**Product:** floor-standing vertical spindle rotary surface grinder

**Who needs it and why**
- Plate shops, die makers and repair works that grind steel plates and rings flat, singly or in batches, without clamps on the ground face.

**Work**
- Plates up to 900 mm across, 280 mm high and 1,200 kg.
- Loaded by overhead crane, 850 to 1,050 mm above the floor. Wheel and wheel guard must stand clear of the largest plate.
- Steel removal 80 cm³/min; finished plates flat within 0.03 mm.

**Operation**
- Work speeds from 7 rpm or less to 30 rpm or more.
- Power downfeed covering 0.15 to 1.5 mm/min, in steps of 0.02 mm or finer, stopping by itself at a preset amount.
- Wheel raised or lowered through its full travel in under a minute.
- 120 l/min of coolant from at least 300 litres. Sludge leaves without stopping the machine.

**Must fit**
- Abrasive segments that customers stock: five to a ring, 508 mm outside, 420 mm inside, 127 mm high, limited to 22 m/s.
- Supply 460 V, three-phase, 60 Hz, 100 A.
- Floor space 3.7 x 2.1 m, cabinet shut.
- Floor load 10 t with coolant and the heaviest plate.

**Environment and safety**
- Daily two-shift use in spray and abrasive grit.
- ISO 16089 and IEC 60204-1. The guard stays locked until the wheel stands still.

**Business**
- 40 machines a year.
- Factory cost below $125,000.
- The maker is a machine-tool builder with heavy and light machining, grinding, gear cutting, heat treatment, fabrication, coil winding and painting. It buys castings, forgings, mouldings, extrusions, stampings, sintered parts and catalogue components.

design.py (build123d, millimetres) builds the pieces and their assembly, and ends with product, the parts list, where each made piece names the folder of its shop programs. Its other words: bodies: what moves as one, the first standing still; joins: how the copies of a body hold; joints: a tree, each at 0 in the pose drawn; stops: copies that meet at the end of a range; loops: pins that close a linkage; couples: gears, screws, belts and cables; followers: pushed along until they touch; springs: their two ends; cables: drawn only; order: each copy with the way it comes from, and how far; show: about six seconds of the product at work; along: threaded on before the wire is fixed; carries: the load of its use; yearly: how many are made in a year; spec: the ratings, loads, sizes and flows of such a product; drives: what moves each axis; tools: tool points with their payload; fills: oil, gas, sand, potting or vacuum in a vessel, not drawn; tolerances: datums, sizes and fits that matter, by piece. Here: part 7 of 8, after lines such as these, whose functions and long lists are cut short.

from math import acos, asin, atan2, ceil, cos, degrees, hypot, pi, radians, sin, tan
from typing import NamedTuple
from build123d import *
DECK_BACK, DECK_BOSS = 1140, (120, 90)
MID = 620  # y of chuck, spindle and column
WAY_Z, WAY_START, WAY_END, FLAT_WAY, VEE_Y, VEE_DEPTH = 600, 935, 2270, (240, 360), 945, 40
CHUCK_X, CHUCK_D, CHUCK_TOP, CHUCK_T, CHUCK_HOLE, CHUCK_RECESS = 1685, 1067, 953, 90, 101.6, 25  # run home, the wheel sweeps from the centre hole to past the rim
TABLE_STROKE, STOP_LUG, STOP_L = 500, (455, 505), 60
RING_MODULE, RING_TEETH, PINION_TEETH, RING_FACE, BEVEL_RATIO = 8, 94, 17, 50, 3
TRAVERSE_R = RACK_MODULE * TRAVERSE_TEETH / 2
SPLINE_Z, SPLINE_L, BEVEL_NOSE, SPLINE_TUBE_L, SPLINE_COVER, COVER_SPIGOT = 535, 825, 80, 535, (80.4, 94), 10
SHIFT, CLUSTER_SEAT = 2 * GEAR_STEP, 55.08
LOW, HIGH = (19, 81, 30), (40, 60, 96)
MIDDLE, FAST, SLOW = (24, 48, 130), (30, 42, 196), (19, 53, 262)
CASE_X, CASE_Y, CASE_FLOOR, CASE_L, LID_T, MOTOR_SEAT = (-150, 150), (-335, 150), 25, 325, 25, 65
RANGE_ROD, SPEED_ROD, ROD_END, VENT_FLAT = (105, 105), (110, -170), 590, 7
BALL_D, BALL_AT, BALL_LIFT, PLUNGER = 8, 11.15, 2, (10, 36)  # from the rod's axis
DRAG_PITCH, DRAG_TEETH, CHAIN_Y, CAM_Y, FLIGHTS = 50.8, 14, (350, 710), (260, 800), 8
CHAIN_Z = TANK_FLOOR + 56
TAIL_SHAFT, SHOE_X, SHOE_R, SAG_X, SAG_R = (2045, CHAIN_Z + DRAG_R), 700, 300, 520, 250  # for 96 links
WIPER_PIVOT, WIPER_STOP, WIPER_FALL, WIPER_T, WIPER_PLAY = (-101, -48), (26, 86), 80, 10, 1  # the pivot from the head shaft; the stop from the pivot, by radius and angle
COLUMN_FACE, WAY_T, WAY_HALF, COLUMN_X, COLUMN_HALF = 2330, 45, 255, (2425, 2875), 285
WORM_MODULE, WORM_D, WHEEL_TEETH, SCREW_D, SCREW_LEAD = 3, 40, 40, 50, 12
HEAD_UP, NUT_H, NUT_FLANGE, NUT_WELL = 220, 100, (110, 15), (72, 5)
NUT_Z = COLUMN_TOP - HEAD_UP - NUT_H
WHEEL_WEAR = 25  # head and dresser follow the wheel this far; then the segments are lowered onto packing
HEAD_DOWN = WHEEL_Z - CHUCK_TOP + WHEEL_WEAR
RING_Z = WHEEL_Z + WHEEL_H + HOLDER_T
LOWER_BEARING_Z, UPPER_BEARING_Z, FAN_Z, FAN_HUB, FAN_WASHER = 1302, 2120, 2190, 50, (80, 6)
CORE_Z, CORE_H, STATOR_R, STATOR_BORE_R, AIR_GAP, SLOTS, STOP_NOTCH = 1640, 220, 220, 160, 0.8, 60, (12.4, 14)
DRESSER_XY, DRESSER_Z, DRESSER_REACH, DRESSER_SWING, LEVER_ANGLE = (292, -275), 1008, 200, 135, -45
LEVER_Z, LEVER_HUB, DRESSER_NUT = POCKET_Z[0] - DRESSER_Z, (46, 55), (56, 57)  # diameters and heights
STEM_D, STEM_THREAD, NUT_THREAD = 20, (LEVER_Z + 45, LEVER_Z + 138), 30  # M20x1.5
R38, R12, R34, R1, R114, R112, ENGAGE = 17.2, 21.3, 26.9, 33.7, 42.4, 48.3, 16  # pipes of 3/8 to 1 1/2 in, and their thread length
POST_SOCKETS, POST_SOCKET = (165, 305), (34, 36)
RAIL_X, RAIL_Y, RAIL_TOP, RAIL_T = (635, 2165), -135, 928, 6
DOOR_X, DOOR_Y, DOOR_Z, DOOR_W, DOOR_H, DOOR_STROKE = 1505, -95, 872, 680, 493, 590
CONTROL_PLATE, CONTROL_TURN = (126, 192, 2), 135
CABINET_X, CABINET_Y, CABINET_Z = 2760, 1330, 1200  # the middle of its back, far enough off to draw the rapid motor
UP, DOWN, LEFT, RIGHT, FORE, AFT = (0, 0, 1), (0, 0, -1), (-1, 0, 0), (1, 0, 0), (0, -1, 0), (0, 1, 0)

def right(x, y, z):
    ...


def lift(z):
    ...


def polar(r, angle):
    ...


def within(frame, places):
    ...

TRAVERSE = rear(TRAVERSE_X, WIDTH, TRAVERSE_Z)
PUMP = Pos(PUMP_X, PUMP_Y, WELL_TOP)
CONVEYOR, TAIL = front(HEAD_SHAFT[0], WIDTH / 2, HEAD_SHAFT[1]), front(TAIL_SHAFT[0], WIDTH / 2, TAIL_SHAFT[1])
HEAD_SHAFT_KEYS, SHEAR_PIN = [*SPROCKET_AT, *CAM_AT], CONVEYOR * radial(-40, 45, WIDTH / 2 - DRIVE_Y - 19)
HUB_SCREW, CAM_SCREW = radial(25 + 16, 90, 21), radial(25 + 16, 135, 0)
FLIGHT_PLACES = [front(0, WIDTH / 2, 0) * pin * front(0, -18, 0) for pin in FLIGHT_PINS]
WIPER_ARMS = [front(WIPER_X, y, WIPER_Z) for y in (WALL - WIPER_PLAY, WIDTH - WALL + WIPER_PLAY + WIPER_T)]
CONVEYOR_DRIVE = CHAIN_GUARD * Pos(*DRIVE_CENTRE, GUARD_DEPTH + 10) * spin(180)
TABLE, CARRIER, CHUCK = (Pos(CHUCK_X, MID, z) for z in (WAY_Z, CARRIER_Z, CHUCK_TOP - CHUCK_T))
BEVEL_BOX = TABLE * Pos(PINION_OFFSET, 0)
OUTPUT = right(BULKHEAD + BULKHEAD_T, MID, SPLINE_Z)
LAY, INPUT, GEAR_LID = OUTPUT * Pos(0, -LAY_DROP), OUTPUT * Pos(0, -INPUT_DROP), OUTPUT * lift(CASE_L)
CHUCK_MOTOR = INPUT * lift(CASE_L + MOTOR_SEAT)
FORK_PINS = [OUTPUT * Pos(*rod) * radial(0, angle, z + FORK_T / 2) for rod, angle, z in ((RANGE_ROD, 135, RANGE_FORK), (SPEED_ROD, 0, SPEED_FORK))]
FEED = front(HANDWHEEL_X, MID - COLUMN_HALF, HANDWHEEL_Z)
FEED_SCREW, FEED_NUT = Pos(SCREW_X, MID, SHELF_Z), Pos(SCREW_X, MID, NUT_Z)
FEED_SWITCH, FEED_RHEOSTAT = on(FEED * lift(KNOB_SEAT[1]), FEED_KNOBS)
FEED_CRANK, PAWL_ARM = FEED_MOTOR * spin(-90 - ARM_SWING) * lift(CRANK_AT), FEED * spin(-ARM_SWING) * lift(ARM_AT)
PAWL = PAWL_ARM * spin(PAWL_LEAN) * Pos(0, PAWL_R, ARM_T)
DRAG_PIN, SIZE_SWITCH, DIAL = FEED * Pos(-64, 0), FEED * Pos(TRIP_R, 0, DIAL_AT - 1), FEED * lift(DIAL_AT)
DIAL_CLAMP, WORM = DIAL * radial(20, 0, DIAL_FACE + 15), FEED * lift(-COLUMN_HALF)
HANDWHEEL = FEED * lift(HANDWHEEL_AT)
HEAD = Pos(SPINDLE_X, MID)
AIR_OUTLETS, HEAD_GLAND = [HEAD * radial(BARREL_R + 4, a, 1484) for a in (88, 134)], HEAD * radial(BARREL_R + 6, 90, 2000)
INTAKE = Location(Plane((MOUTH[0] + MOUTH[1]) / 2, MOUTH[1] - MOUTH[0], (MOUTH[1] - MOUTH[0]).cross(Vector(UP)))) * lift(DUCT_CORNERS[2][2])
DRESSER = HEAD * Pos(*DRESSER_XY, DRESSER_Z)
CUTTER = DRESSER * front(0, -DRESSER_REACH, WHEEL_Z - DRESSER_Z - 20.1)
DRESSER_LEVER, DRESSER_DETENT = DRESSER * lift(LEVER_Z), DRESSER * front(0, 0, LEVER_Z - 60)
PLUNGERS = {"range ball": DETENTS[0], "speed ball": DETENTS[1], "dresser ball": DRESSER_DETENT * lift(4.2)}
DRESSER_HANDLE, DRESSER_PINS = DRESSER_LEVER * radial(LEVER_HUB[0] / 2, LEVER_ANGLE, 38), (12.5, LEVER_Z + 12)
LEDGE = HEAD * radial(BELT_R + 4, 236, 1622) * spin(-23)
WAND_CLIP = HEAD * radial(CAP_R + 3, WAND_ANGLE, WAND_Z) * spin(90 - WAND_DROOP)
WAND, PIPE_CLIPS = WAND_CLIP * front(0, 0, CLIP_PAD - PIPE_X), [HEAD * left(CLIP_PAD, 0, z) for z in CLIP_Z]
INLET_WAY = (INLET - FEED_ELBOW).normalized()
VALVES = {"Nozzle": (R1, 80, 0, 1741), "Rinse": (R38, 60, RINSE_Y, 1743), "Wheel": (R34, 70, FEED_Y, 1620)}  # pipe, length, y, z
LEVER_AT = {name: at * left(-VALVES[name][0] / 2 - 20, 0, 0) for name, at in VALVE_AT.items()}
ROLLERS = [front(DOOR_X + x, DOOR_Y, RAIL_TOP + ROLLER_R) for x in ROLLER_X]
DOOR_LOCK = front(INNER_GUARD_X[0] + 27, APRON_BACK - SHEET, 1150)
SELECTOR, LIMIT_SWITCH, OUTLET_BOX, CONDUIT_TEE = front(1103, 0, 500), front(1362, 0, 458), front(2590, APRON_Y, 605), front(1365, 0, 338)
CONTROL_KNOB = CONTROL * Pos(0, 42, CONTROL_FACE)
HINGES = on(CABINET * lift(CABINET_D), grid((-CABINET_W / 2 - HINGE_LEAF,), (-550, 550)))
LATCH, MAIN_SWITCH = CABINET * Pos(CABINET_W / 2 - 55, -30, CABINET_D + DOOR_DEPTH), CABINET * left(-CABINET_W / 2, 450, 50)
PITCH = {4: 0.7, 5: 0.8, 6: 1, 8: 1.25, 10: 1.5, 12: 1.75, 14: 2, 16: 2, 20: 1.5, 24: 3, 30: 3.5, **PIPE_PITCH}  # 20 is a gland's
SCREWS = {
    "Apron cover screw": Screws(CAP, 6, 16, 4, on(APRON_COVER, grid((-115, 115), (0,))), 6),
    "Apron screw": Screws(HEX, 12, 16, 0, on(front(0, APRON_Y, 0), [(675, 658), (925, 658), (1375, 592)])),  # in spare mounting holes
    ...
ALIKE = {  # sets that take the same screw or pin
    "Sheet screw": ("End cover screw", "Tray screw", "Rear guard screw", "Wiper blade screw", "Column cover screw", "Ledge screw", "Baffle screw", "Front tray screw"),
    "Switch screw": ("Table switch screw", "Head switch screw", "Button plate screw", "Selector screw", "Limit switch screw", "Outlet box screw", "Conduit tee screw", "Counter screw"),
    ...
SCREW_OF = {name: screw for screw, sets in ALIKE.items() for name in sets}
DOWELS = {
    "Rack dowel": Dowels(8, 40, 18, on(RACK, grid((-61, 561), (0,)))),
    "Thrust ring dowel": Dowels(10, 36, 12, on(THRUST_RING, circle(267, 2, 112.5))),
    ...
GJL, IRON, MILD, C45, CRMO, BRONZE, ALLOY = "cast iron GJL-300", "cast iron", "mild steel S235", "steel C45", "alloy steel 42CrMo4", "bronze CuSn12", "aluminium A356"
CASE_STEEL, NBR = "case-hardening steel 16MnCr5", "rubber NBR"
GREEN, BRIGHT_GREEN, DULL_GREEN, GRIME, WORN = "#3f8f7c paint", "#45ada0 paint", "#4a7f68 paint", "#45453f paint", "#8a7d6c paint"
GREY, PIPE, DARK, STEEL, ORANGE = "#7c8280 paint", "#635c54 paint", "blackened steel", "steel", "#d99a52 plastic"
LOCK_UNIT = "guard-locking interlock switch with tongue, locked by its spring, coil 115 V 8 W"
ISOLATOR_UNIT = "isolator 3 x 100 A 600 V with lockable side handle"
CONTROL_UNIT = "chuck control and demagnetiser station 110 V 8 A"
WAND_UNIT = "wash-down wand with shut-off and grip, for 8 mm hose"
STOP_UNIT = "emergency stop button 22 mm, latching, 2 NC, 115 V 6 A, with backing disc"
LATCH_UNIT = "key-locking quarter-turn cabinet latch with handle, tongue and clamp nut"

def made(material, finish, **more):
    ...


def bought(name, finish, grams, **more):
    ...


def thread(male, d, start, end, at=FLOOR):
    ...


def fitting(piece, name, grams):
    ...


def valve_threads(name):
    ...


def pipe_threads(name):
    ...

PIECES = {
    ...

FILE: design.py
    "Nose seal": bought("shaft seal DIN 3760 125 x 150 x 12", "black rubber", 120, material=NBR),
    "Preload spring": bought("nested wave spring 139 x 128, free 11, 1500 N at 6", STEEL, 90),
    "Bearing cover": made(C45, DARK),
    "Dresser handle": bought("ball lever 14 x 80 with M10 stud", STEEL, 170, threads=[thread(True, 10, -10, 0)]),

    "Spindle": made(CRMO, STEEL, threads=[thread(True, 85, 3, 23), thread(True, 80, 26, 45, lift(UPPER_BEARING_Z - RING_Z)),
                                          thread(True, 105, 0, 20, lift(CORE_Z + CORE_H - RING_Z))]),
    "Nose bearing inner": bought("angular contact ball bearing 7220", STEEL, 1200),
    "Nose bearing outer": bought("angular contact ball bearing 7220", STEEL, 2100),
    "Top bearing inner": {"bought": "BEARING 6216"},
    "Top bearing outer": {"bought": "BEARING 6216"},
    "Top locknut": bought("locknut KM16", DARK, 400, threads=[thread(False, 80, 0, 15)]),
    "Rotor locknut": bought("locknut KM21", DARK, 850, threads=[thread(False, 105, 0, 18)]),
    "Nose locknut": bought("locknut KMK 17 with locking insert", DARK, 520, threads=[thread(False, 85, 0, 18)]),
    "Face plate key": bought("parallel key DIN 6885 25 x 14 x 63", STEEL, 160),
    "Rotor key": bought("parallel key DIN 6885 28 x 16 x 160", STEEL, 540),
    "Fan key": bought("parallel key DIN 6885 18 x 11 x 40", STEEL, 56),
    "Stator": made("electrical steel M400-50A", STEEL),
    "Stator winding": made("copper winding", "copper"),
    "Rotor": made("electrical steel M400-50A", STEEL),
    "Cage bar": made("copper ETP", "copper"),
    "Cage ring": made("copper ETP", "copper"),
    "Bearing cap": made(C45, DARK),
    "End shield": made(IRON, DULL_GREEN),
    "Fan": made(ALLOY, "aluminium"),
    "Fan washer": made(MILD, "zinc steel"),
    "Air hood": made(ALLOY, GREEN),
    "Air filter": bought("panel air filter 366 x 186 x 20 in a frame", "black plastic", 900),
    "Face plate": made(C45, STEEL),
    "Wheel ring": made(C45, STEEL),
    "Segment holder": made(C45, DARK),
    "Segment": bought("grinding segment, vitrified aluminium oxide, for a 508 x 127 x 420 wheel", "#b9aa98 ceramic", 2700),
    "Segment pad": made(C45, DARK),
    "Wheel hood": made(IRON, GRIME),
    "Coolant chute": made("brass C360", "brass"),
    "Wheel band": made(MILD, GREY),
    "Band strap": made(MILD, PIPE),
    "Drip ledge": made(MILD, "#b98a62 paint"),
    "Head baffle": made(MILD, GREY),
    "Dresser stop": bought("hardened dowel pin ISO 8734 10 x 60", STEEL, 37, material="bearing steel 100Cr6"),
    "Dresser shaft": made(C45, STEEL, threads=[thread(True, STEM_D, *STEM_THREAD)]),
    "Dresser nut": made(C45, STEEL, threads=[thread(False, STEM_D, DRESSER_NUT[1] - NUT_THREAD, DRESSER_NUT[1])]),
    "Dresser arm": made(C45, DARK),
    "Arm pin": {"bought": "ISO2338 6x50"},
    "Dresser lever": made(C45, DARK),
    "Star cutter": bought("dresser star cutter set 40 x 24 with its stud", DARK, 160),
    "Cutter stud": bought("dresser star cutter set 40 x 24 with its stud", DARK, 45, threads=[thread(True, 10, -16, 0)]),
    "Hose coupling": bought("swivel hose coupling 1 in", PIPE, 1800, threads=[thread(True, R1, 0, ENGAGE)]),
    "Main tee": fitting("Main tee", "service tee 1 x 1 x 3/4 in", 700),
    "Branch tee": fitting("Branch tee", "tee 3/4 x 3/4 x 3/8 in with nipples", 540),
    "Top elbow": fitting("Top elbow", "elbow 3/4 in with nipples and a self-sealing hose tap", 930),
    "Union": fitting("Union", "union 3/4 in, male and female", 720),
    "Bottom elbow": fitting("Bottom elbow", "elbow 3/4 in", 390),
    "Inlet elbow": fitting("Inlet elbow", "street elbow 3/4 in", 430),
    "Nozzle": fitting("Nozzle", "elbow nozzle 1 in", 600),
    "Nozzle valve": bought("ball valve 1 in", PIPE, 600, threads=valve_threads("Nozzle")),
    "Rinse valve": bought("ball valve 3/8 in", PIPE, 200, threads=valve_threads("Rinse")),
    "Wheel valve": bought("ball valve 3/4 in", PIPE, 400, threads=valve_threads("Wheel")),
    "Nozzle valve lever": bought("ball valve 1 in", ORANGE, 80),
    "Rinse valve lever": bought("ball valve 3/8 in", ORANGE, 40),
    "Wheel valve lever": bought("ball valve 3/4 in", ORANGE, 70),
    "Nozzle pipe": made(MILD, PIPE, threads=pipe_threads("Nozzle pipe")),
    "Rinse pipe": made(MILD, PIPE, threads=[thread(True, R38, -ENGAGE, 0)]),
    "Down pipe": made(MILD, PIPE, threads=pipe_threads("Down pipe")),
    "Inlet pipe": made(MILD, PIPE, threads=pipe_threads("Inlet pipe")),
    "Pipe clip": bought("pipe clip 1 in", PIPE, 150),
    "Wand": bought(WAND_UNIT, PIPE, 420),
    "Wand grip": bought(WAND_UNIT, "#b98a62 plastic", 110),
    "Hood end": made(MILD, BRIGHT_GREEN),
    "Hood back": made(MILD, GREEN, inside=GRIME),
    "Hood corner": made("steel DC01", BRIGHT_GREEN),
    "Hood rib": made(MILD, GREEN),
    "Hood flap": made(NBR, "black rubber"),
    "Post clamp": made(MILD, PIPE),
    "Hood post": made(MILD, PIPE),
    "Post plug": bought("ribbed tube plug 3/4 in", "black rubber", 6, material=NBR),
    "Post socket": bought("weld-on pipe sleeve 3/4 in", PIPE, 90, material=MILD),
    "Cord clip": bought("P-clip for 12 mm cable", DARK, 10),
    "Lubricator": bought("timed way lubricator 115 V 5 W, 2 litres", "#6e6252 plastic", 2800),
    "Lubricator nut": {"bought": "ISO7040 M6"},
    "Junction box": bought("cast junction box 100 x 64 x 55", GREY, 500),
    "Oil filter": bought("oil filter with metering manifold", PIPE, 900),
    "Rear guard": made(MILD, GREEN, inside=GRIME),
    "Front guard": made(MILD, "#75604c paint"),
    "Guard cheek": made(MILD, GRIME),
    "Guard brace": made(MILD, GRIME),
    "Guard lug": made(MILD, GRIME),
    "Door rail": made(MILD, GREEN),
    "Inner guard": made(MILD, GREEN),
    "Door guide": made(MILD, GREEN),
    "Door stop": made(MILD, GREEN),
    "Door switch": bought("inductive interlock switch 115 V 0.3 A", "black plastic", 70),
    "Door lock": bought(LOCK_UNIT, "black plastic", 450, threads=[thread(False, 6, -SCREWS["Lock screw"].depth, 0, at) for at in within(DOOR_LOCK, SCREWS["Lock screw"].places)]),
    "Door tongue": bought(LOCK_UNIT, "stainless steel", 22),
    "Lock bracket": made(MILD, DULL_GREEN),
    "Door": made(MILD, DULL_GREEN),
    "Door shoe": made(MILD, DULL_GREEN),
    "Door handle": made(MILD, STEEL),
    "Roller bracket": made(MILD, DULL_GREEN),
    "Roller stud": bought("shoulder screw ISO 7379 12 x 20", STEEL, 40, threads=[thread(True, 10, -16, 0)]),
    "Door roller": made(C45, PIPE),
    "Button box": made(IRON, GREEN),
    "Button plate": made(MILD, PIPE),
    "Push button": bought("oil-tight push button 30.5 mm, 115 V 6 A, with clamp ring", "chrome", 110),
    "Stop button": bought("oil-tight stop button 30.5 mm, latching, 2 NC, 115 V 6 A, with clamp ring", "chrome", 120),
    "Selector": bought("selector switch in a cast box, 115 V 6 A", GREEN, 700),
    "Selector knob": bought("selector switch in a cast box, 115 V 6 A", "chrome", 30),
    "Limit switch": bought("roller limit switch 115 V 6 A", GREEN, 700),
    "Outlet box": bought("cast junction box 100 x 96 x 42", GREEN, 550),
    "Conduit tee": bought("conduit tee body 1/2 in", DULL_GREEN, 400),
    "Load meter": bought("load meter 0 to 5 A", "black plastic", 350),
    "Meter window": bought("load meter 0 to 5 A", "white plastic", 10),
    "Chuck control": bought(CONTROL_UNIT, "#a9b0a6 paint", 3500),
    "Control face": bought(CONTROL_UNIT, "#2c2f3a paint", 150),
    "Control knob": bought(CONTROL_UNIT, "black plastic", 40),
    "Turn counter": bought("preset counter in a box, 115 V 3 W", GREY, 400),
    "Cabinet": made(MILD, GREEN),
    "Cabinet roof": made(MILD, GREEN),
    "Cabinet floor": made(MILD, GREEN),
    "Conduit gland": bought("conduit gland M25x1.5", "grey plastic", 22, threads=[thread(True, 25, -10, 0)]),
    "Cord gland": bought("cable gland M25x1.5", "grey plastic", 22, threads=[thread(True, 25, -10, 0)]),
    "Gland nut": bought("gland locknut M25x1.5", "grey plastic", 4, threads=[thread(False, 25, 0, 6)]),
    "Power gland": bought("cable gland M40x1.5", "grey plastic", 60, threads=[thread(True, 40, -10, 0)]),
    "Power gland nut": bought("gland locknut M40x1.5", "grey plastic", 8, threads=[thread(False, 40, 0, 6)]),
    "Panel washer": {"bought": "ISO7089 M12"},
    "Cabinet panel": made(MILD, "zinc steel"),
    "Cabinet post": made(C45, DARK, threads=[thread(True, 16, -20, -4, lift(DECK_BACK - CABINET_Y))]),
    "Cabinet stay": made(C45, DARK, threads=[thread(True, 16, -20, -4, lift(MID + COLUMN_HALF - CABINET_Y))]),
    "Cabinet door": made(MILD, GREEN),
    "Hinge pin half": bought("weld-on hinge 16 x 100 with stop", GREEN, 90, material=MILD),
    "Hinge socket half": bought("weld-on hinge 16 x 100 with stop", GREEN, 70, material=MILD),
    "Cabinet handle": bought(LATCH_UNIT, DARK, 180),
    "Latch housing": bought(LATCH_UNIT, DARK, 50),
    "Latch tongue": bought(LATCH_UNIT, "zinc steel", 40),
    "Door seal": bought("self-adhesive hollow sealing strip 12 x 22", "black rubber", 450, material="rubber EPDM"),
    "Earth stud": {"bought": "STUD M6x12"},
    "Earth nut": {"bought": "ISO4032 M6"},
    "Earth lug": bought("earth cable lug 16 mm2 for M6", "copper", 11),
    "Isolator": bought(ISOLATOR_UNIT, GREY, 1500),
    "Isolator shaft": bought(ISOLATOR_UNIT, "zinc steel", 75),
    "Isolator plate": bought(ISOLATOR_UNIT, "yellow plastic", 25, threads=[thread(True, 22, -12, 0)]),
    "Panel nut": bought("panel nut M22x1.5", "black plastic", 3, threads=[thread(False, 22, 0, 6)]),
    "Isolator handle": bought(ISOLATOR_UNIT, "red plastic", 40),
    "Emergency stop": bought(STOP_UNIT, "red plastic", 70, threads=[thread(True, 22, -12, 0)]),
    "Emergency stop disc": bought(STOP_UNIT, "yellow plastic", 3),
    "Long rail": bought("mounting rail EN 60715 35 x 7.5 x 570", "zinc steel", 200),
    "Short rail": bought("mounting rail EN 60715 35 x 7.5 x 180", "zinc steel", 65),
    "Wiring duct": bought("slotted wiring duct 70 x 60 x 450", "grey plastic", 200),
    "Transformer breaker": bought("circuit breaker 2 x 6 A 460 V, curve D, with rail clip", "white plastic", 250),
    "Current transformer": bought("current transformer 75 to 5 A, 600 V", "black plastic", 400),
    "Control breaker": bought("circuit breaker 2 x 16 A 115 V with rail clip", "white plastic", 250),
    "Safety relay": bought("safety relay for stop button and door interlock, 115 V 5 W, with rail clip", "yellow plastic", 350),
    "Current relay": bought("undercurrent relay 1 to 10 A DC, 115 V 3 W, with rail clip", GREY, 200),
    "Feed controller": bought("DC speed controller 115 V to 90 V 2 A with rail clip", GREY, 400),
    "Fuse block": bought("finger-safe fuse block with closed carriers 3 x 80 A 600 V", "black plastic", 1200),
    "Spindle starter": bought("contactor with overload and thermistor relay 460 V 30 kW, coil 115 V", GREY, 4000),
    "Spindle brake": bought("DC injection brake with standstill relay 460 V 100 A", GREY, 1500),
    "Clutch relay": bought("clutch supply with relay, 115 V to 24 V DC 1 A, with rail clip", GREY, 180),
    "Motor starter": bought("reversing starter with motor breaker 460 V 4 kW, coil 115 V, with rail clip", GREY, 1000),
    "Transformer": bought("control transformer 460 to 115 V 1500 VA", DARK, 17000),
    "Rectifier": bought("chuck rectifier 115 V to 110 V DC 8 A", GREY, 4000),
    "Terminal strip": bought("terminal strip, 64 terminals, each with its rail clip", "black plastic", 900),
    **{SCREW_OF.get(name, name): {"bought": f"{s.standard} M{s.d}x{s.length}", "finish": GREEN if name == "Apron screw" else DARK} for name, s in SCREWS.items()},
    **{SCREW_OF.get(name, name): {"bought": f"ISO2338 {s.d}x{s.length}"} for name, s in DOWELS.items()},
}
COUNT = {
    "Levelling wedge": 4, "Table stop": 2, "Head plate": 2, "Flange bearing": 2, "Flange bearing insert": 2, "Flange bearing nut": 8, "Conveyor key": 6, "Drag sprocket": 4,
    "Wiper cam": 2, "Tail bearing": 2, "Drag chain": 2, "Flight": 8, "Return guide": 2, "Hold down shoe": 2, "Wiper arm": 2, "Long key": 2, "Traverse bush": 2,
    "Slip ring": 2, "Socket bearing inner": 2, "Socket bearing outer": 2, "Gear bearing inner": 3, "Gear bearing outer": 3, "Ball knob": 2, "Ball plunger": 3,
    "Column sleeve": 3, "Worm bearing inner": 2, "Worm bearing outer": 2, "Cross pin": 5, "Head switch": 2, "Keeper": 2, "Nose bearing inner": 2, "Nose bearing outer": 2,
    "Cage bar": 46, "Cage ring": 2, "Segment holder": 5, "Segment": 5, "Segment pad": 10, "Dresser stop": 2, "Pipe clip": 3, "Post clamp": 2, "Hood post": 2, "Door stop": 2,
    "Roller bracket": 2, "Roller stud": 2, "Door roller": 2, "Push button": 11, "Cabinet post": 4, "Cabinet stay": 2, "Hinge pin half": 2, "Hinge socket half": 2,
    "Earth lug": 4, "Motor starter": 5, "Table switch": 2, "Journal bush": 3, "Tension block": 2, "Tension nut": 2, "Flat wiper": 2, "Flat retainer": 2, "Vee wiper": 2,
    "Vee retainer": 2, "Oil meter": 4, "Layshaft key": 5, "Long spacer": 3, "Shaft seal": 2, "Rod seal": 2, "Fork pin": 2, "Conduit gland": 7, "Cord gland": 4,
    "Gland nut": 11, "Power gland": 3, "Power gland nut": 2, "Panel washer": 6, "Long rail": 2, "Short rail": 2, "Grease nipple": 4, "Sight glass": 3,
    "Plunger ball": 3, "Post plug": 2, "Post socket": 4, "Cord clip": 2, "Guard lug": 2, "Lubricator nut": 2, "Earth stud": 3, "Earth nut": 3, "Panel nut": 2,
    "Tail seal": 2, "Shoe plate": 2, "Pivot stud": 3, "Oil drain plug": 3, "Sleeve locknut": 3, "Worm locknut": 2, "Clutch key": 2, "Gib nut": 2, "Outlet screen": 2, "Way cover": 2,
    **{name: len(s.places) for name, s in (SCREWS | DOWELS).items()},
}


def numbered(name):
    piece = SCREW_OF.get(name, name)
    sets = ALIKE.get(piece, [name])
    before = sum(COUNT[other] for other in sets[:sets.index(name)])
    return [f"{piece}-{before + k + 1}" for k in range(COUNT.get(name, 1))]


def copies(*names):
    """A name without a number stands for all copies of that piece, or of that set of screws."""
    return [c for name in names for c in ([name] if name[-1].isdigit() else numbered(name))]


BODIES = {
    "frame": copies("Base"),
    "pump": copies("Pump rotor"),
    "conveyor": copies("Flange bearing insert", "Head shaft", "Conveyor key-1", "Conveyor key-2", "Conveyor key-3", "Conveyor key-4", "Shear pin", "Drag sprocket-1",
                       "Drag sprocket-2", "Wiper cam", "Large sprocket", "Insert screw", "Head sprocket screw", "Cam screw"),
    "tail shaft": copies("Conveyor key-5", "Conveyor key-6", "Drag sprocket-3", "Drag sprocket-4", "Tail shaft", "Tail sprocket screw"),
    "conveyor motor": copies("Small sprocket", "Conveyor motor shaft", "Short key-1"),
    "wiper": copies("Wiper arm", "Wiper bar", "Wiper blade", "Wiper blade screw"),
    "traverse pinion": copies("Traverse motor shaft", "Long key-1", "Traverse pinion"),
    "table": copies("Carriage", "Rack", "Bevel box", "Thrust ring", "Chuck bearing outer", "Brush cover", "Brush holder", "Hood end", "Hood back", "Hood corner", "Hood rib",
                    "Hood flap", "Post clamp", "Hood post", "Lubricator", "Junction box", "Oil filter", "Rack screw", "Bevel box screw", "Brush cover screw",
                    "Brush holder screw", "Hood screw", "Post clamp screw", "Flap screw", "Lubricator screw", "Junction box screw", "Oil filter screw",
                    "Flat wiper", "Flat retainer", "Vee wiper", "Vee retainer", "Flat wiper screw", "Vee wiper screw", "Oil meter", "Chuck bearing seal", "Brush gland",
                    "Rack dowel", "Thrust ring dowel", "Spline tube", "Spline cap", "Spline cover", "Post plug", "Post socket", "Cord clip-1", "Cord clip screw", "Blanking screw",
                    "Lubricator nut", "Way cover", "Way cover screw", "Oil drain plug-2", "Oil drain plug-3", "Sight glass-3", "Bevel seal", "Brush arm"),
    "chuck pinion": copies("Bevel output", "Pinion key", "Chuck pinion"),
    "output shaft": copies("Spline shaft", "Long key-2", "Output shaft", "Socket bearing inner-1", "Gear bearing inner-1", "Output key"),
    "chuck": copies("Chuck bearing inner", "Chuck carrier", "Ring gear", "Slip ring sleeve", "Slip ring", "Chuck plate", "Chuck body", "Chuck skirt", "Chuck winding", "Pole filling",
                    "Ring gear screw", "Chuck screw", "Chuck potting", "Chuck seal", "Chuck dowel", "Chuck plug"),
    "layshaft": copies("Layshaft", "Gear bearing inner-2", "Gear bearing inner-3", "Layshaft key", "Low pinion", "High pinion", "Middle wheel", "Fast wheel", "Slow wheel",
                       "Long spacer", "Short spacer", "End spacer"),
    "input shaft": copies("Input shaft", "Socket bearing inner-2", "Input bearing inner", "Input key", "Chuck motor shaft", "Chuck motor key"),
    "range cluster": copies("Low wheel", "High wheel"),
    "speed cluster": copies("Middle pinion", "Fast pinion", "Slow pinion", "Fork collar"),
    "range rod": copies("Range fork", "Range rod", "Ball knob-1", "Fork pin-1"),
    "speed rod": copies("Speed fork", "Speed rod", "Ball knob-2", "Fork pin-2"),
    **{name: [ball] for name, ball in zip(PLUNGERS, copies("Plunger ball"))},
    "feed screw": copies("Feed screw", "Thrust bearing washer", "Feed locknut", "Hub key", "Worm wheel"),
    "head": copies("Feed nut", "Head", "Keeper", "Gib", "Nose bearing outer", "Top bearing outer", "Stator", "Stator winding", "Bearing cap", "End shield", "Air hood",
                   "Air filter", "Wheel hood", "Wheel band", "Band strap", "Drip ledge", "Head baffle", "Dresser stop", "Hose coupling", "Main tee", "Branch tee", "Top elbow",
                   "Union", "Bottom elbow", "Inlet elbow", "Nozzle", "Nozzle valve", "Rinse valve", "Wheel valve", "Nozzle pipe", "Rinse pipe", "Down pipe", "Inlet pipe",
                   "Pipe clip", "Keeper screw", "Gib stud", "Bearing cap screw", "Wheel hood screw", "End shield screw", "Air hood screw", "Filter screw", "Band screw",
                   "Ledge screw", "Baffle screw", "Clip screw", "Gib nut", "Slide wiper", "Slide retainer", "Slide wiper screw", *copies("Grease nipple")[:3], "Outlet screen",
                   "Screen screw", "Power gland-3", "Grease seal", "Nose seal", "Preload spring", "Bearing cover", "Bearing cover screw", "Ball plunger-3", "Feed nut screw",
                   "Wand", "Wand grip", "Wand screw", "Coolant chute", "Chute screw", "Stator stop screw"),
    "worm": copies("Worm", "Worm bearing inner", "Worm locknut", "Cross pin-1", "Rapid coupling", "Rapid motor shaft", "Short key-2", "Clutch rotor", "Clutch key-1"),
    "handwheel": copies("Feed shaft", "Clutch armature", "Clutch key-2", "Ratchet wheel", "Cross pin-2", "Handwheel", "Cross pin-3", "Handwheel washer", "Handwheel screw"),
    "dial": copies("Feed dial", "Thumb screw", "Trip screw"),
    "feed switch": copies("Feed switch knob"),
    "feed rate": copies("Feed rheostat knob"),
    "feed crank": copies("Feed motor shaft", "Feed crank", "Cross pin-5", "Crank pin"),
    "pawl arm": copies("Pawl arm", "Pawl arm bush", "Pivot stud-3"),
    "pawl": copies("Pawl"),
    "spindle": copies("Spindle", "Nose bearing inner", "Top bearing inner", "Top locknut", "Nose locknut", "Face plate key", "Rotor key", "Fan key", "Rotor", "Cage bar",
                      "Cage ring", "Fan", "Face plate", "Wheel ring", "Segment holder", "Segment", "Segment pad", "Wheel ring screw", "Holder screw", "Segment screw",
                      "Rotor locknut", "Fan washer", "Fan screw"),
    "dresser": copies("Dresser lever", "Dresser handle", "Cross pin-4"),
    "dresser feed": copies("Dresser shaft", "Dresser arm", "Arm pin", "Cutter stud"),
    "dresser nut": copies("Dresser nut", "Nut screw"),
    "star cutter": copies("Star cutter"),
    "nozzle lever": copies("Nozzle valve lever"),
    "rinse lever": copies("Rinse valve lever"),
    "wheel lever": copies("Wheel valve lever"),
    "door": copies("Door", "Door shoe", "Door handle", "Roller bracket", "Roller stud", "Lock bracket", "Door tongue", "Tongue screw"),
    "left roller": copies("Door roller-1"),
    "right roller": copies("Door roller-2"),
    "selector": copies("Selector knob"),
    "control knob": copies("Control knob"),
    "cabinet door": copies("Cabinet door", "Hinge socket half", "Latch housing", "Door seal", "Earth stud-1", "Earth lug-3", "Earth nut-1"),
    "cabinet latch": copies("Cabinet handle", "Latch tongue"),
    "isolator": copies("Isolator shaft", "Isolator handle"),
}


def joined(how, host, *names):
    return [[c, h, how] for h in copies(host) for c in copies(*names)]


def paired(how, hosts, names):
    return [[c, h, how] for h, c in zip(copies(*hosts), copies(*names))]


ON_RAILS = {"Long rail-1": ["Motor starter", "Clutch relay"], "Long rail-2": ["Terminal strip"], "Short rail-1": ["Transformer breaker", "Control breaker", "Safety relay"],
            "Short rail-2": ["Current relay", "Feed controller"]}
# Bearing seats are ground to k5 and bored to J7; they, keys, pins and seals are drawn at their nominal size and listed as pressed
# Skirt, slip rings and their sleeve are pressed with retaining compound. Screws and plain locknuts on what turns or shakes get thread-locking compound.
JOINS = [
    *[["Base-1", wedge, "rests"] for wedge in copies("Levelling wedge")],
    *joined("press", "Base", "Traverse bush", "Gear case dowel"),
    *joined("press", "Head shaft", "Shear pin", *copies("Conveyor key")[:4]),
    *joined("press", "Large sprocket", "Shear pin"),
    *paired("press", ["Tail bearing"] * 2, ["Journal bush-1", "Journal bush-2", "Tail seal"]),
    *joined("press", "Tail shaft", *copies("Conveyor key")[4:]),
    *joined("press", "Conveyor motor shaft", "Short key-1", "Small sprocket"),
    *joined("weld", "Wiper bar", "Wiper arm"),
    *joined("weld", "Shoe bar", "Hold down shoe", "Shoe plate"),
    *paired("press", ["Traverse motor shaft", "Spline shaft"], ["Long key"]),
    *paired("press", ["Traverse pinion", "Output shaft"], ["Traverse motor shaft", "Spline shaft"]),
    *joined("press", "Bevel output", "Pinion key", "Chuck pinion"),
    *joined("press", "Carriage", "Thrust ring", "Chuck bearing outer", "Chuck bearing seal", "Rack dowel", "Thrust ring dowel"),
    *joined("press", "Chuck carrier", "Chuck bearing inner", "Slip ring sleeve"),
    *joined("press", "Slip ring sleeve", "Slip ring"),
    *joined("press", "Chuck body", "Chuck skirt", "Chuck dowel"),
    *joined("glue", "Chuck body", "Pole filling"),
    *joined("glue", "Chuck potting", "Chuck body", "Chuck winding"),
    *joined("press", "Gear case", "Socket bearing outer-1", "Gear bearing outer-2", "Shaft seal-1", "Gear lid dowel"),
    *joined("press", "Gear lid", "Socket bearing outer-2", "Shaft seal-2", "Rod seal"),
    *joined("press", "Output shaft", "Socket bearing inner-1", "Gear bearing inner-1", "Output key"),
    *joined("press", "Layshaft", "Gear bearing inner-2", "Gear bearing inner-3", "Layshaft key", "Low pinion", "High pinion", "Middle wheel", "Fast wheel", "Slow wheel"),
    *joined("press", "Input shaft", "Socket bearing inner-2", "Input bearing inner", "Input key", "Chuck motor shaft"),
    *joined("press", "High wheel", "Low wheel"),
    *joined("press", "Slow pinion", "Fast pinion", "Middle pinion", "Fork collar"),
    *paired("press", ["Range rod", "Speed rod", "Range fork", "Speed fork"], ["Fork pin", "Fork pin"]),
    *paired("press", ["Chuck motor shaft", "Rapid motor shaft"], ["Chuck motor key", "Short key-2"]),
    *joined("press", "Rapid motor shaft", "Rapid coupling"),
    *joined("press", "Column", "Journal bush-3", "Worm bearing outer", "Pawl lifter"),
    *joined("press", "Feed crank", "Crank pin", "Cross pin-5"),
    *paired("press", ["Feed motor shaft", "Pawl arm"], ["Cross pin-5", "Pawl arm bush"]),
    *joined("press", "Feed screw", "Hub key", "Worm wheel", "Thrust bearing washer"),
    *joined("press", "Worm", "Worm bearing inner-1", "Cross pin-1", "Clutch key-1", "Clutch rotor"),
    *joined("press", "Feed shaft", "Cross pin-2", "Cross pin-3", "Clutch key-2"),
    *paired("press", ["Rapid coupling", "Ratchet wheel", "Handwheel", "Dresser lever"], ["Cross pin"]),
    *paired("press", ["Dresser arm", "Column cap", "Feed box", "Bearing cap"], ["Arm pin", "Cap bush", "Feed box bush", "Nose seal"]),
    *joined("press", "Dresser shaft", "Arm pin"),
    *joined("press", "Head", "Stator", "Feed nut", "Nose bearing outer", "Dresser stop", "Grease seal"),
    *joined("glue", "Stator", "Stator winding"),  # wedged and varnished
    *joined("braze", "Cage ring", "Cage bar"),
    *joined("press", "Spindle", "Rotor", "Fan", "Nose bearing inner", "Top bearing inner", "Face plate key", "Rotor key", "Fan key"),
    *joined("weld", "Brush cover", "Brush arm"),
    *joined("weld", "Wheel band", "Band strap"),
    *paired("clamp", ["Nozzle pipe", "Hose coupling", "Wand grip"], ["Pipe clip"]),
    *joined("weld", "Hood end", "Hood back", "Hood corner", "Hood rib"),
    *joined("weld", "Post clamp", "Hood post"),
    *paired("weld", ["Hood post-1"] * 2 + ["Hood post-2"] * 2, ["Post socket"]),
    *paired("press", ["Hood post"], ["Post plug"]),
    *joined("weld", "Rear guard", "Riser stay"),
    *joined("weld", "Rear tray", "Guard lug"),
    *joined("weld", "Front guard", "Guard cheek", "Guard brace"),
    *joined("weld", "Front tray", "Tray end"),
    *joined("weld", "Door rail", "Door stop", "Door guide", "Inner guard"),
    *joined("weld", "Door", "Door shoe", "Door handle", "Roller bracket", "Lock bracket"),
    *joined("clamp", "Button plate", "Push button", "Stop button"),
    *joined("weld", "Cabinet", "Cabinet roof", "Cabinet floor", "Hinge pin half"),
    *joined("weld", "Cabinet door", "Hinge socket half"),
    *joined("clamp", "Cabinet door", "Latch housing"),
    *joined("glue", "Cabinet door", "Door seal"),
    *paired("press", ["Cabinet door", "Cabinet panel", "Button plate"], ["Earth stud"]),
    *[join for rail, devices in ON_RAILS.items() for join in joined("clamp", rail, *devices)],
]


def joint(kind, name, carrier, frame, span=None, **more):
    """Each joint moves the body of its own name, about or along z of the frame."""
    return {"name": name, "type": kind, "on": carrier, "moves": name, "at": frame.position, "axis": Plane(frame).z_dir, **({"range": span} if span else {}), **more}


JOINTS = [
    joint("slide", "table", "frame", right(CHUCK_X, MID, WAY_Z), [-TABLE_STROKE, 0], lifts_off=True),
    joint("hinge", "traverse pinion", "frame", TRAVERSE),
    joint("hinge", "chuck", "table", CARRIER),
    joint("hinge", "chuck pinion", "table", BEVEL_BOX),
    joint("hinge", "output shaft", "frame", OUTPUT),
    joint("hinge", "layshaft", "frame", LAY),
    joint("hinge", "input shaft", "frame", INPUT),
    joint("slide", "range rod", "frame", OUTPUT * Pos(*RANGE_ROD), [0, SHIFT], holds_by=copies("Plunger ball-1", "Range rod")),
    joint("slide", "speed rod", "frame", OUTPUT * Pos(*SPEED_ROD), [-SHIFT, SHIFT], holds_by=copies("Plunger ball-2", "Speed rod")),
    joint("slide", "range cluster", "output shaft", OUTPUT, [0, SHIFT]),
    joint("slide", "speed cluster", "input shaft", INPUT, [-SHIFT, SHIFT]),
    joint("slide", "head", "frame", Pos(COLUMN_FACE, MID, NUT_Z), [-HEAD_DOWN, HEAD_UP]),
    joint("hinge", "feed screw", "frame", FEED_SCREW),
    joint("hinge", "worm", "frame", FEED),
    joint("hinge", "handwheel", "frame", HANDWHEEL, holds_by=copies("Drag shoe", "Ratchet wheel")),
    joint("hinge", "dial", "handwheel", DIAL, holds_by=copies("Thumb screw", "Feed shaft")),
    joint("hinge", "feed crank", "frame", FEED_CRANK),
    joint("hinge", "pawl arm", "frame", PAWL_ARM),
    joint("hinge", "pawl", "pawl arm", PAWL, [0, 10]),
    joint("hinge", "feed switch", "frame", FEED_SWITCH, [-90, 0], holds_by=copies("Feed switch", "Feed switch knob")),
    joint("hinge", "feed rate", "frame", FEED_RHEOSTAT, [-135, 135], holds_by=copies("Feed rheostat", "Feed rheostat knob")),
    joint("hinge", "spindle", "head", HEAD * lift(LOWER_BEARING_Z)),
    joint("hinge", "dresser", "head", DRESSER, [-DRESSER_SWING, 0], holds_by=copies("Plunger ball-3", "Dresser shaft")),
    *[joint("slide", name, carrier, at, [0, BALL_LIFT]) for (name, at), carrier in zip(PLUNGERS.items(), ("frame", "frame", "head"))],
    joint("slide", "dresser feed", "dresser", DRESSER_LEVER, [0, WHEEL_WEAR]),
    joint("hinge", "dresser nut", "dresser", DRESSER_LEVER * lift(LEVER_HUB[1])),
    joint("hinge", "star cutter", "dresser feed", CUTTER),
    joint("hinge", "nozzle lever", "head", LEVER_AT["Nozzle"], [0, 90], holds_by=copies("Nozzle valve", "Nozzle valve lever")),
    joint("hinge", "rinse lever", "head", LEVER_AT["Rinse"], [0, 90], holds_by=copies("Rinse valve", "Rinse valve lever")),
    joint("hinge", "wheel lever", "head", LEVER_AT["Wheel"], [-75, 15], holds_by=copies("Wheel valve", "Wheel valve lever")),
    joint("hinge", "conveyor", "frame", CONVEYOR),
    joint("hinge", "tail shaft", "frame", TAIL),
    joint("hinge", "conveyor motor", "frame", CONVEYOR_DRIVE * Rot(180, 0, 0)),
    joint("hinge", "wiper", "frame", WIPER_ARMS[0], [0, WIPER_FALL], holds_by="posed"),
    joint("hinge", "pump", "frame", PUMP),
    joint("slide", "door", "frame", right(DOOR_X, RAIL_Y, RAIL_TOP), [-DOOR_STROKE, 0], lifts_off=True),
    joint("hinge", "left roller", "door", ROLLERS[0]),
    joint("hinge", "right roller", "door", ROLLERS[1]),
    joint("hinge", "selector", "frame", SELECTOR, [-45, 45], holds_by=copies("Selector", "Selector knob")),
    joint("hinge", "control knob", "frame", CONTROL_KNOB, [-CONTROL_TURN, CONTROL_TURN], holds_by=copies("Chuck control", "Control knob")),
    joint("hinge", "cabinet door", "frame", Pos(HINGES[0].position), [-180, 0], after={"cabinet latch": 90}),
    joint("hinge", "cabinet latch", "cabinet door", LATCH, [0, 90], holds_by=copies("Latch housing", "Cabinet handle")),
    joint("hinge", "isolator", "frame", MAIN_SWITCH, [0, 90], holds_by=copies("Isolator", "Isolator shaft")),
]
STOPS = [{"joint": name, "at": at, "between": copies(*pair)} for name, at, *pair in (
    ("table", -TABLE_STROKE, "Carriage", "Table stop-1"), ("table", 0, "Carriage", "Table stop-2"),
    ("head", -HEAD_DOWN, "Head", "Column"), ("head", HEAD_UP, "Head", "Column cap"),
    ("door", -DOOR_STROKE, "Door shoe", "Door stop-1"), ("door", 0, "Door shoe", "Door stop-2"),
    ("dresser", -DRESSER_SWING, "Dresser handle", "Dresser stop-1"), ("dresser", 0, "Dresser handle", "Dresser stop-2"),
    *(("dresser feed", end, "Dresser shaft", "Cross pin-4") for end in (0, WHEEL_WEAR)),
    *(("wiper", end, "Wiper arm-1", copies("Wiper stop screw")[0]) for end in (0, WIPER_FALL)),
    ("range rod", 0, "Range rod", "Gear case"), ("range rod", SHIFT, "Range rod", "Gear lid"),
    ("speed rod", -SHIFT, "Speed rod", "Gear case"), ("speed rod", SHIFT, "Speed rod", "Gear lid"),
    *((name, end, f"Plunger ball-{k}", f"Ball plunger-{k}") for k, name in enumerate(PLUNGERS, 1) for end in (0, BALL_LIFT)))]


def couple(follows, drive, ratio, *pair, **more):
    return {"follows": follows, "drive": drive, **({"ratio": ratio} if ratio else {}), "between": copies(*pair), **more}


# The gearbox is coupled in its third speed; the two rods give 5.9, 8.2, 11.7, 16.7, 23.3 and 33.3 rpm at the chuck
# The pawl turns the handwheel's shaft 18 degrees a stroke (0.015 down, 0.1 to 2 a minute). The tooth clutch couples that shaft to the worm one to one, and lets
#   go in rapid travel, so that handwheel, dial and ratchet stand still; pawl and clutch aren't listed as couples
COUPLES = [
    couple("traverse pinion", "table", degrees(1 / TRAVERSE_R), "Traverse pinion", "Rack"),
    couple("chuck pinion", "chuck", -RING_TEETH / PINION_TEETH, "Chuck pinion", "Ring gear"),
    couple("output shaft", "chuck pinion", BEVEL_RATIO, "Spline shaft", "Bevel output", unit=True),
    couple("layshaft", "output shaft", -LOW[1] / LOW[0], "Low pinion", "Low wheel"),
    couple("input shaft", "layshaft", -FAST[1] / FAST[0], "Fast pinion", "Fast wheel"),
    couple("feed screw", "head", -360 / SCREW_LEAD, "Feed screw", "Feed nut"),
    couple("worm", "feed screw", WHEEL_TEETH, "Worm", "Worm wheel"),
    couple("dresser nut", "dresser feed", -360 / PITCH[STEM_D], "Dresser nut", "Dresser shaft"),
    *[couple("tail shaft", "conveyor", None, f"Drag sprocket-{k + 2}", f"Drag sprocket-{k}", belt=f"Drag chain-{k}") for k in (1, 2)],
    couple("conveyor motor", "conveyor", None, "Small sprocket", "Large sprocket", belt="Drive chain-1"),
    couple("left roller", "door", None, "Door roller-1", "Door rail", friction=True),
    couple("right roller", "door", None, "Door roller-2", "Door rail", friction=True),
]


def put(names, way=None, travel=0, **more):
    """One step of the order; way is a direction, or a path of several moves."""
    names = [names] if isinstance(names, str) else names
    step = {"put": [c for name in names for c in ([name] if name[0] == "@" else copies(name))], **more}
    return step if way is None else {**step, "path": way} if isinstance(way, list) else {**step, "from": way, "travel": travel}


def screw_in(*names, beyond=None):
    """A step for each direction from which the screws of a set come; those round a motor go in singly. beyond: the rest of their way, if it isn't straight."""
    steps = {}
    for name in names:
        for copy, at in zip(copies(name), SCREWS[name].places):
            steps.setdefault((name, tuple(round(v, 6) for v in Plane(at).z_dir), "motor" in name and copy), []).append(copy)
    travel = {name: SCREWS[name].length + SCREWS[name].sunk + 2 for name in names}
    return [put(screws, [Vector(way) * travel[name], *beyond] if beyond else way, travel[name]) for (name, way, _), screws in steps.items()]


def fit(names, way, travel, *screws):
    return [put(names, way, travel), *screw_in(*screws)]


def group(name, *steps):
    return {"group": name, "steps": list(steps)}


def lay_flight(k):
    """Flights are passed in under the ways, from the open end of the tank."""
    at = FLIGHT_PLACES[k].position
    back, rise = (120, 190) if at.Z < CHAIN_Z else (0, 34) if at.X > TAIL_SHAFT[0] else (0, 5)
    return put(f"Flight-{k + 1}", [[-200, 0, 0]] if k == 0 else [[0, 0, 700]] if at.X < SAG_X else [[-back, 0, rise], [420 + back - at.X, 0, 0], [0, 0, 700]])


def bolt_flight(k):
    face = Plane(FLIGHT_PLACES[k])
    return put(copies("Flight screw")[2 * k:2 * k + 2], [face.z_dir * 14, [0, 45, 0], face.x_dir * 90, [0, 0, 900]])


ORDER = [
    put("Levelling wedge"), put("Base", UP, 100), put(["Tank plug", "Sight glass-2"], AFT, 30),
    put("Strainer", [[0, -400, 0], [0, 0, 900]]), *screw_in("Strainer screw", beyond=[[0, -400, 0], [0, 0, 900]]),
    # conveyor
    group("tail shaft", put("Tail shaft"), put(copies("Conveyor key")[4:], RIGHT, 15), put("Drag sprocket-3", FORE, 400), put("Drag sprocket-4", AFT, 400),
          *screw_in("Tail sprocket screw"),
          *[group(f"tail bearing {k}", put(f"Tail bearing-{k}"), put(f"Journal bush-{k}", way, 50), put(f"Tail seal-{k}", way, 15)) for k, way in ((1, AFT), (2, FORE))],
          put("@tail bearing 1", FORE, 60), put("@tail bearing 2", AFT, 60)),
    put("@tail shaft", [[-1300, 0, 0], [0, 0, 900]]), *screw_in("Tail bearing screw", beyond=[[0, 0, 80], [-1300, 0, 0], [0, 0, 900]]),
    *[step for k in (1, 2) for step in (
        group(f"tensioner {k}", put(copies("Tension screw")[k - 1]), put(f"Tension nut-{k}", RIGHT, 70), put(f"Tension block-{k}", RIGHT, 60)),
        put(f"@tensioner {k}", [[-1200, 0, 0], [0, 0, 900]]))],
    *screw_in("Tension block screw", beyond=[[-1200, 0, 0], [0, 0, 900]]),
    *fit("Return guide", [[0, 0, 30], [-2000, 0, 0]], 0, "Return guide screw"),
    group("head shaft", put("Head shaft"), put(["Conveyor key-1", "Conveyor key-2"], RIGHT, 15), put("Drag sprocket-1", FORE, 400), put("Drag sprocket-2", AFT, 460),
          put(["Conveyor key-3", "Conveyor key-4"], RIGHT, 15), put("Wiper cam-1", FORE, 260), put("Wiper cam-2", AFT, 360),
          put(["Flange bearing-1", "Flange bearing insert-1"], FORE, 100), put(["Flange bearing-2", "Flange bearing insert-2"], AFT, 180),
          *screw_in("Head sprocket screw", "Insert screw"), put("Cam screw", Plane(CONVEYOR * CAM_SCREW).z_dir, 50),
          put("Head plate-1", FORE, 40), *fit("Head plate-2", AFT, 120, "Flange bearing bolt"),
          *[put(nut, AFT if k < 4 else FORE, 20) for k, nut in enumerate(copies("Flange bearing nut"))]),
    *fit("@head shaft", UP, 600, "Head plate screw"),
    *[lay_flight(k) for k in (3, 2, 4, 5, 6, 1, 7, 0)],
    group("hold-down", put("Shoe bar"), put("Hold down shoe-1", FORE, 340), put("Hold down shoe-2", AFT, 340), put("Shoe plate-1", FORE, 20), put("Shoe plate-2", AFT, 20)),
    put("@hold-down", [[-180, 0, 85], [0, 0, 800]]), *screw_in("Shoe screw", beyond=[[0, 0, 130], [-220, 0, 0], [0, 0, 800]]),
    put("Drag chain", in_place="threaded"), *[bolt_flight(k) for k in range(FLIGHTS)],
    group("wiper", put("Wiper bar"), put("Wiper arm-1", FORE, 20), put("Wiper arm-2", AFT, 20), *fit("Wiper blade", LEFT, 40, "Wiper blade screw")),
    put("@wiper", LEFT, 250), put("Pivot stud-1", FORE, 40), *fit("Pivot stud-2", AFT, 40, "Wiper stop screw"),
    *fit("Chain guard", AFT, 100, "Chain guard screw"), put("Large sprocket", AFT, 80), put("Shear pin", [Plane(SHEAR_PIN).z_dir * 84, [0, 80, 0]]),
    group("conveyor drive", put("Chain guard lid"), *fit(["Conveyor gearmotor", "Conveyor motor shaft"], AFT, 80, "Conveyor motor screw"), put("Short key-1", RIGHT, 12), put("Small sprocket", FORE, 60)),
    put("Drive chain", in_place="wound"), *fit("@conveyor drive", [[-8, 0, -6], [0, 90, 0]], 0, "Guard lid screw"),
    # table
    put("Traverse bush-1", FORE, 60), put("Traverse bush-2", AFT, 60), put("Traverse pinion", [[0, -200, 0], [0, 0, 500]]),
    group("traverse drive", put(["Traverse gearmotor", "Traverse motor shaft"]), put("Long key-1", LEFT, 12)), *fit("@traverse drive", AFT, 300, "Traverse motor screw"),
    *fit("Table switch", UP, 400, "Table switch screw"), *fit("Table stop", UP, 400, "Table stop screw"), *fit(["Pump", "Pump rotor"], UP, 800, "Pump screw"),
    group("rear tray", put("Rear tray"), put("Guard lug", UP, 60)), *fit("@rear tray", UP, 350, "Tray screw"),
    *fit("Drip plate", UP, 350, "Drip plate screw"), *fit("Stop bracket", UP, 300, "Stop bracket screw"),
    group("front tray", put("Front tray"), put("Tray end", LEFT, 20)), *fit("@front tray", UP, 250, "Front tray screw", "Apron screw"),
    group("chuck", put("Chuck body"), put("Pole filling", in_place="poured"), put("Chuck winding", DOWN, 90), put("Chuck potting", in_place="poured"), put(["Chuck skirt", "Chuck plug"], UP, 130),
          put("Chuck seal", DOWN, 20), put("Chuck plate", DOWN, 30), *fit("Chuck carrier", DOWN, 30, "Chuck screw"), put("Chuck dowel", DOWN, 100), *fit("Ring gear", DOWN, 160, "Ring gear screw"),
          put(["Chuck bearing inner", "Chuck bearing outer"], DOWN, 140), put("Slip ring sleeve", DOWN, 90), put("Slip ring", DOWN, 90)),

    group("table", put("Carriage"), put(["Thrust ring", "Chuck bearing seal"], UP, 200), put("Thrust ring dowel", UP, 60), put("Oil meter", LEFT, 20),
          *[put([f"Flat {layer}-{k}", f"Vee {layer}-{k}"], DOWN, 80) for layer in ("wiper", "retainer") for k in (1, 2)], *screw_in("Flat wiper screw", "Vee wiper screw"),
          put("Way cover-1", FORE, 200), *fit("Way cover-2", AFT, 200, "Way cover screw"),
          *fit("Rack", DOWN, 80, "Rack screw"), put(["Rack dowel", "Bevel seal"], DOWN, 60), *fit(["Bevel box", "Bevel output"], DOWN, 280, "Bevel box screw"),
          put("Pinion key", [[12, 0, 0], [0, 0, 220]]), put("Chuck pinion", UP, 220), put("@chuck", UP, 320),
          group("brushes", put("Brush cover"), put("Brush arm", RIGHT, 20), put("Brush gland", LEFT, 20), *fit("Brush holder", UP, 20, "Brush holder screw")),
          *fit("@brushes", LEFT, 335, "Brush cover screw"), put(["Sight glass-3", "Oil drain plug-2"], LEFT, 20), put("Oil drain plug-3", RIGHT, 20),
          put("Spline tube", LEFT, 20), put("Spline cap", LEFT, 20), put("Spline cover", RIGHT, 20)),
    put("@table", UP, 500),
    # change gearbox: each shaft is pressed together on the bench, and the three go into the case in mesh
    group("range cluster", put("High wheel"), put("Low wheel", LEFT, 40)), group("spline", put("Spline shaft"), put("Long key-2", AFT, 12)),
    group("output", put("Output shaft"), put("Output key", AFT, 12), put(["Socket bearing inner-1", "Socket bearing outer-1"], LEFT, 120), put("@spline", LEFT, 90),
          put("@range cluster", RIGHT, 330), put(["Gear bearing inner-1", "Gear bearing outer-1"], RIGHT, 30),
          put("Range fork", (0, 0.7071, 0.7071), 160), put("Range rod", RIGHT, 120), put("Fork pin-1", Plane(FORK_PINS[0]).z_dir, 40)),
    group("layshaft", put("Layshaft"), put(["Gear bearing inner-2", "Gear bearing outer-2"], LEFT, 30),
          *[step for k, (gear, spacer) in enumerate((("Low pinion", "Long spacer-1"), ("High pinion", "Short spacer"), ("Middle wheel", "Long spacer-2"), ("Fast wheel", "Long spacer-3")))
            for step in (put(f"Layshaft key-{k + 1}", AFT, 12), put(gear, RIGHT, 330), put(spacer, RIGHT, 330))], put("Layshaft key-5", AFT, 12),
          put("Slow wheel", RIGHT, 100), put("End spacer", RIGHT, 100), put(["Gear bearing inner-3", "Gear bearing outer-3"], RIGHT, 30)),
    group("cluster", put("Slow pinion"), put("Fast pinion", LEFT, 50), put("Middle pinion", LEFT, 30), put("Speed fork", RIGHT, 30), put("Fork collar", RIGHT, 20)),
    group("input", put("Input shaft"), put("Input key", AFT, 12), put("@cluster", LEFT, 280),
          put(["Input bearing inner", "Input bearing outer"], LEFT, 30), put(["Socket bearing inner-2", "Socket bearing outer-2"], RIGHT, 80),
          put("Speed rod", RIGHT, 250), put("Fork pin-2", AFT, 40)),
    group("gear train", put("@layshaft"), put("@output", UP, 150), put("@input", DOWN, 150)),
    group("gearbox", put("Gear case"), put("Shaft seal-1", LEFT, 20), put("Oil drain plug-1", DOWN, 20),
          put("@gear train", RIGHT, SPLINE_L + CASE_L + 20), *fit("Gear lid", RIGHT, 300, "Gear lid screw"),
          put(["Ball plunger-1", "Ball plunger-2", "Plunger ball-1", "Plunger ball-2"], AFT, 60),
          put(["Gear lid dowel", "Shaft seal-2", "Rod seal", "Oil filler", "Sight glass-1"], RIGHT, 300)),
    *fit("@gearbox", RIGHT, 1350, "Gear case screw"), put("Gear case dowel", RIGHT, 600),
    group("chuck motor", put(["Chuck motor", "Chuck motor shaft"]), put("Chuck motor key", AFT, 12)), put("@chuck motor", RIGHT, 300),
    *[put(screw, [[32, 0, 0], (at.position - CHUCK_MOTOR.position) * 0.3, [400, 0, 0]]) for screw, at in zip(copies("Chuck motor screw"), SCREWS["Chuck motor screw"].places)],
    *fit("End cover", RIGHT, 250, "End cover screw"), put(["Ball knob", "Oil cup"], RIGHT, 250),
    # column and feed
    group("feed screw", put("Feed screw"), put("Hub key", RIGHT, 12), put("Worm wheel", DOWN, 140), put(["Thrust bearing washer", "Thrust bearing seat"], DOWN, 90)),
    *[group(f"sleeve {k}", put(f"Column sleeve-{k}"), put(f"Sleeve locknut-{k}", DOWN, 200)) for k in (1, 2, 3)],
    group("column", put("Column"), put("@sleeve 1", UP, 250), put("@sleeve 2", UP, 250), put("@sleeve 3", [[0, 0, 300], [200, 0, 0]])), put("@column", UP, 200),
    put(["Column bolt-1", "Column bolt-2"], UP, 280), put("Column bolt-3", [[0, 0, 350], [200, 0, 0]]),
    put("Journal bush-3", UP, 1000), put("@feed screw", UP, 1000), put("Feed locknut", [[0, 0, -30], [500, 0, 0]]),
    put("Worm", FORE, 560, lead=pi * WORM_MODULE, at=WORM.position),
    *[step for k, way in ((1, FORE), (2, AFT)) for step in (put([f"Worm bearing inner-{k}", f"Worm bearing outer-{k}"], way, 240), put(f"Worm locknut-{k}", way, 240))],
    put("Rapid coupling", AFT, 120), put("Cross pin-1", [[200, 0, 0], [0, -200, 0], [250, 0, 0]]), put("Clutch key-1", [[8, 0, 0], [0, -140, 0]]),
    put("Worm cover", RIGHT, 560), put("Worm cover screw", RIGHT, 320), *fit(["Feed clutch", "Clutch rotor", "Clutch armature"], FORE, 130, "Clutch screw"),
    group("rapid motor", put(["Rapid motor", "Rapid motor shaft"]), put("Short key-2", RIGHT, 12)), *fit("@rapid motor", AFT, 100, "Rapid motor screw"),
    put("Pawl lifter", FORE, 30), group("drag", put("Drag shoe"), put("Drag spring", AFT, 50)), put("@drag", FORE, 30), *fit("Head switch", LEFT, 20, "Head switch screw"),
    *fit(["Feed motor", "Feed motor shaft"], FORE, 190, "Feed motor screw"), put("Feed crank", FORE, 30), put("Cross pin-5", Plane(FEED_CRANK).y_dir, 50), put("Crank pin", FORE, 30),
    group("pawl arm", put("Pawl arm"), put("Pawl arm bush", AFT, 20), put("Pawl", FORE, 20), put("Pivot stud-3", FORE, 40)),
    group("feed shaft", put("Feed shaft"), put("Ratchet wheel", AFT, 140), put("Cross pin-2", RIGHT, 110), put("@pawl arm", AFT, 130), put("Clutch key-2", RIGHT, 12)),
    put("@feed shaft", FORE, 120), *fit("Feed box", FORE, 380, "Feed box screw"), put(["Feed box bush", "Size switch"], FORE, 180),
    put(["Feed switch", "Feed switch knob"], FORE, 80), put(["Feed rheostat", "Feed rheostat knob"], FORE, 80),
    group("dial", put("Feed dial"), *fit("Thumb screw", RIGHT, 20, "Trip screw")), put("@dial", FORE, 160), *fit("Dial pointer", FORE, 40, "Pointer screw"),
    *[put(name, FORE, 80) for name in ("Handwheel", "Handwheel washer", "Handwheel screw")], put("Cross pin-3", RIGHT, 180),
    *fit("Column cover", RIGHT, 30, "Column cover screw"), *fit("Rear guard", LEFT, 30, "Rear guard screw"), put("Riser union", LEFT, 30),
    put("Riser", [[-20, 0, 0], [0, 400, 0]]), put("Riser stay", UP, 350), put("Riser coupling", UP, 20), *fit("Cord clip-2", UP, 20, "Stay clip screw"),
    # head
    group("cage", put("Rotor"), put("Cage bar", UP, 260), put("Cage ring-1", DOWN, 30), put("Cage ring-2", UP, 30)),
    group("rotor", put("Spindle"), put("Rotor key", RIGHT, 20), put("@cage", UP, 640), put("Rotor locknut", UP, 400)),
    group("wheel", put("Wheel ring"), *fit("Segment holder", DOWN, 30, "Holder screw"), put("Segment", DOWN, 80), *fit("Segment pad", DOWN, 110, "Segment screw")),
    group("dresser", put("Dresser shaft"), put("Dresser arm", DOWN, 60), put("Arm pin", RIGHT, 60), put(["Star cutter", "Cutter stud"], FORE, 30)),
    group("band", put("Wheel band"), put("Band strap", (*polar(1, 243), 0), 30)),
    group("manifold", put("Main tee"), put("Branch tee", FORE, 20), put("Top elbow", FORE, 20),
          *[put([f"{name} valve", f"{name} valve lever"], DOWN, 200) for name in VALVES], put(["Nozzle pipe", "Rinse pipe", "Down pipe"], DOWN, 20),
          put("Pipe clip-1", DOWN, 400), put(["Nozzle", "Union"], DOWN, 20), put("Bottom elbow", DOWN, 20), put("Inlet pipe", INLET_WAY, 20), put("Inlet elbow", INLET_WAY, 20),
          group("coupling", put("Hose coupling"), put("Pipe clip-2", DOWN, 70)), put("@coupling", UP, 20)),
    group("head", put("Head"), *fit("Feed nut", DOWN, 620, "Feed nut screw"), put("Grease seal", UP, 780),
          group("stator", put("Stator"), put("Stator winding", in_place="wound")), *fit("@stator", UP, 620, "Stator stop screw"), put("@rotor", UP, 1000),
          *[put([f"Nose bearing inner-{k}", f"Nose bearing outer-{k}"], DOWN, 180) for k in (2, 1)],
          put("Face plate key", [[20, 0, 0], [0, 0, -120]]), *fit("Bearing cap", DOWN, 110, "Bearing cap screw"), put("Nose seal", DOWN, 110),
          *fit("Wheel hood", DOWN, 110, "Wheel hood screw"), *fit("Coolant chute", DOWN, 110, "Chute screw"), put("Face plate", DOWN, 130), put("Nose locknut", DOWN, 50),
          *fit("End shield", UP, 150, "End shield screw"), put("Preload spring", UP, 140), put(["Top bearing inner", "Top bearing outer"], UP, 140), put("Top locknut", UP, 110),
          *fit("Bearing cover", UP, 110, "Bearing cover screw"), put("Fan key", RIGHT, 15), put("Fan", UP, 70), *fit("Fan washer", UP, 20, "Fan screw"),
          *fit("@wheel", DOWN, 70, "Wheel ring screw"), *fit("@band", DOWN, 200, "Band screw"),
          group("lever", put("Dresser lever"), *fit("Dresser nut", UP, 20, "Nut screw")), put("@lever", FORE, 80), put("Dresser stop", [[0, 0, 20], [0, -100, 0]]),
          put("@dresser", DOWN, 880), put("Cross pin-4", [[-45, 0, 0], [0, -100, 0]]),
          put("Dresser handle", [Plane(DRESSER_HANDLE).z_dir * 16, [0, -100, 0]]), put(["Ball plunger-3", "Plunger ball-3", "Grease nipple-1"], FORE, 30),
          put(["Grease nipple-2", "Grease nipple-3", "Power gland-3"], AFT, 160),
          *[put(screen, Plane(at).z_dir, 40) for screen, at in zip(copies("Outlet screen"), AIR_OUTLETS)], *screw_in("Screen screw"),
          put("Slide wiper", DOWN, 30), *fit("Slide retainer", DOWN, 30, "Slide wiper screw"),
          *fit("Keeper", RIGHT, 30, "Keeper screw"), *fit("Drip ledge", Plane(LEDGE).z_dir, 30, "Ledge screw"), *fit("Head baffle", LEFT, 40, "Baffle screw"),
          *fit("@manifold", [[0, 0, 18], [-400, 0, 0]], 0, "Clip screw")),
    put("@head", UP, 1250), *[put(name, UP, 900) for name in ("Gib stud", "Gib nut-1", "Gib", "Gib nut-2")],
    *fit("Column cap", UP, 50, "Column cap screw"), put(["Cap bush", "Grease nipple-4"], UP, 30),
    *fit("Air hood", UP, 100, "Air hood screw"), *fit("Air filter", Plane(INTAKE).z_dir, 40, "Filter screw"),
    group("wand", put(["Wand", "Wand grip"]), put("Pipe clip-3", -Plane(WAND).z_dir, 110)), *fit("@wand", Plane(WAND_CLIP).z_dir, 20, "Wand screw"),
    # hood, guards and door
    group("hood", put("Hood end"), put("Hood back", AFT, 100), put("Hood corner", UP, 100), put("Hood rib", FORE, 20), *fit("Hood flap", RIGHT, 150, "Flap screw"),
          group("posts", put("Post clamp-1"), put("Hood post", UP, 150), *[put(copies("Post socket")[k::2], UP, 450) for k in range(len(POST_SOCKETS))],
                put("Post clamp-2", UP, 50), put("Post plug", UP, 20)),
          *fit("@posts", FORE, 20, "Post clamp screw"), *fit("Cord clip-1", LEFT, 20, "Cord clip screw", "Blanking screw"),
          *fit(["Lubricator", "Junction box", "Oil filter"], LEFT, 100, "Lubricator screw", "Junction box screw", "Oil filter screw"), put("Lubricator nut", RIGHT, 20)),
    *fit("@hood", [[-10, 0, 0], [0, 0, 1900]], 0, "Hood screw"),
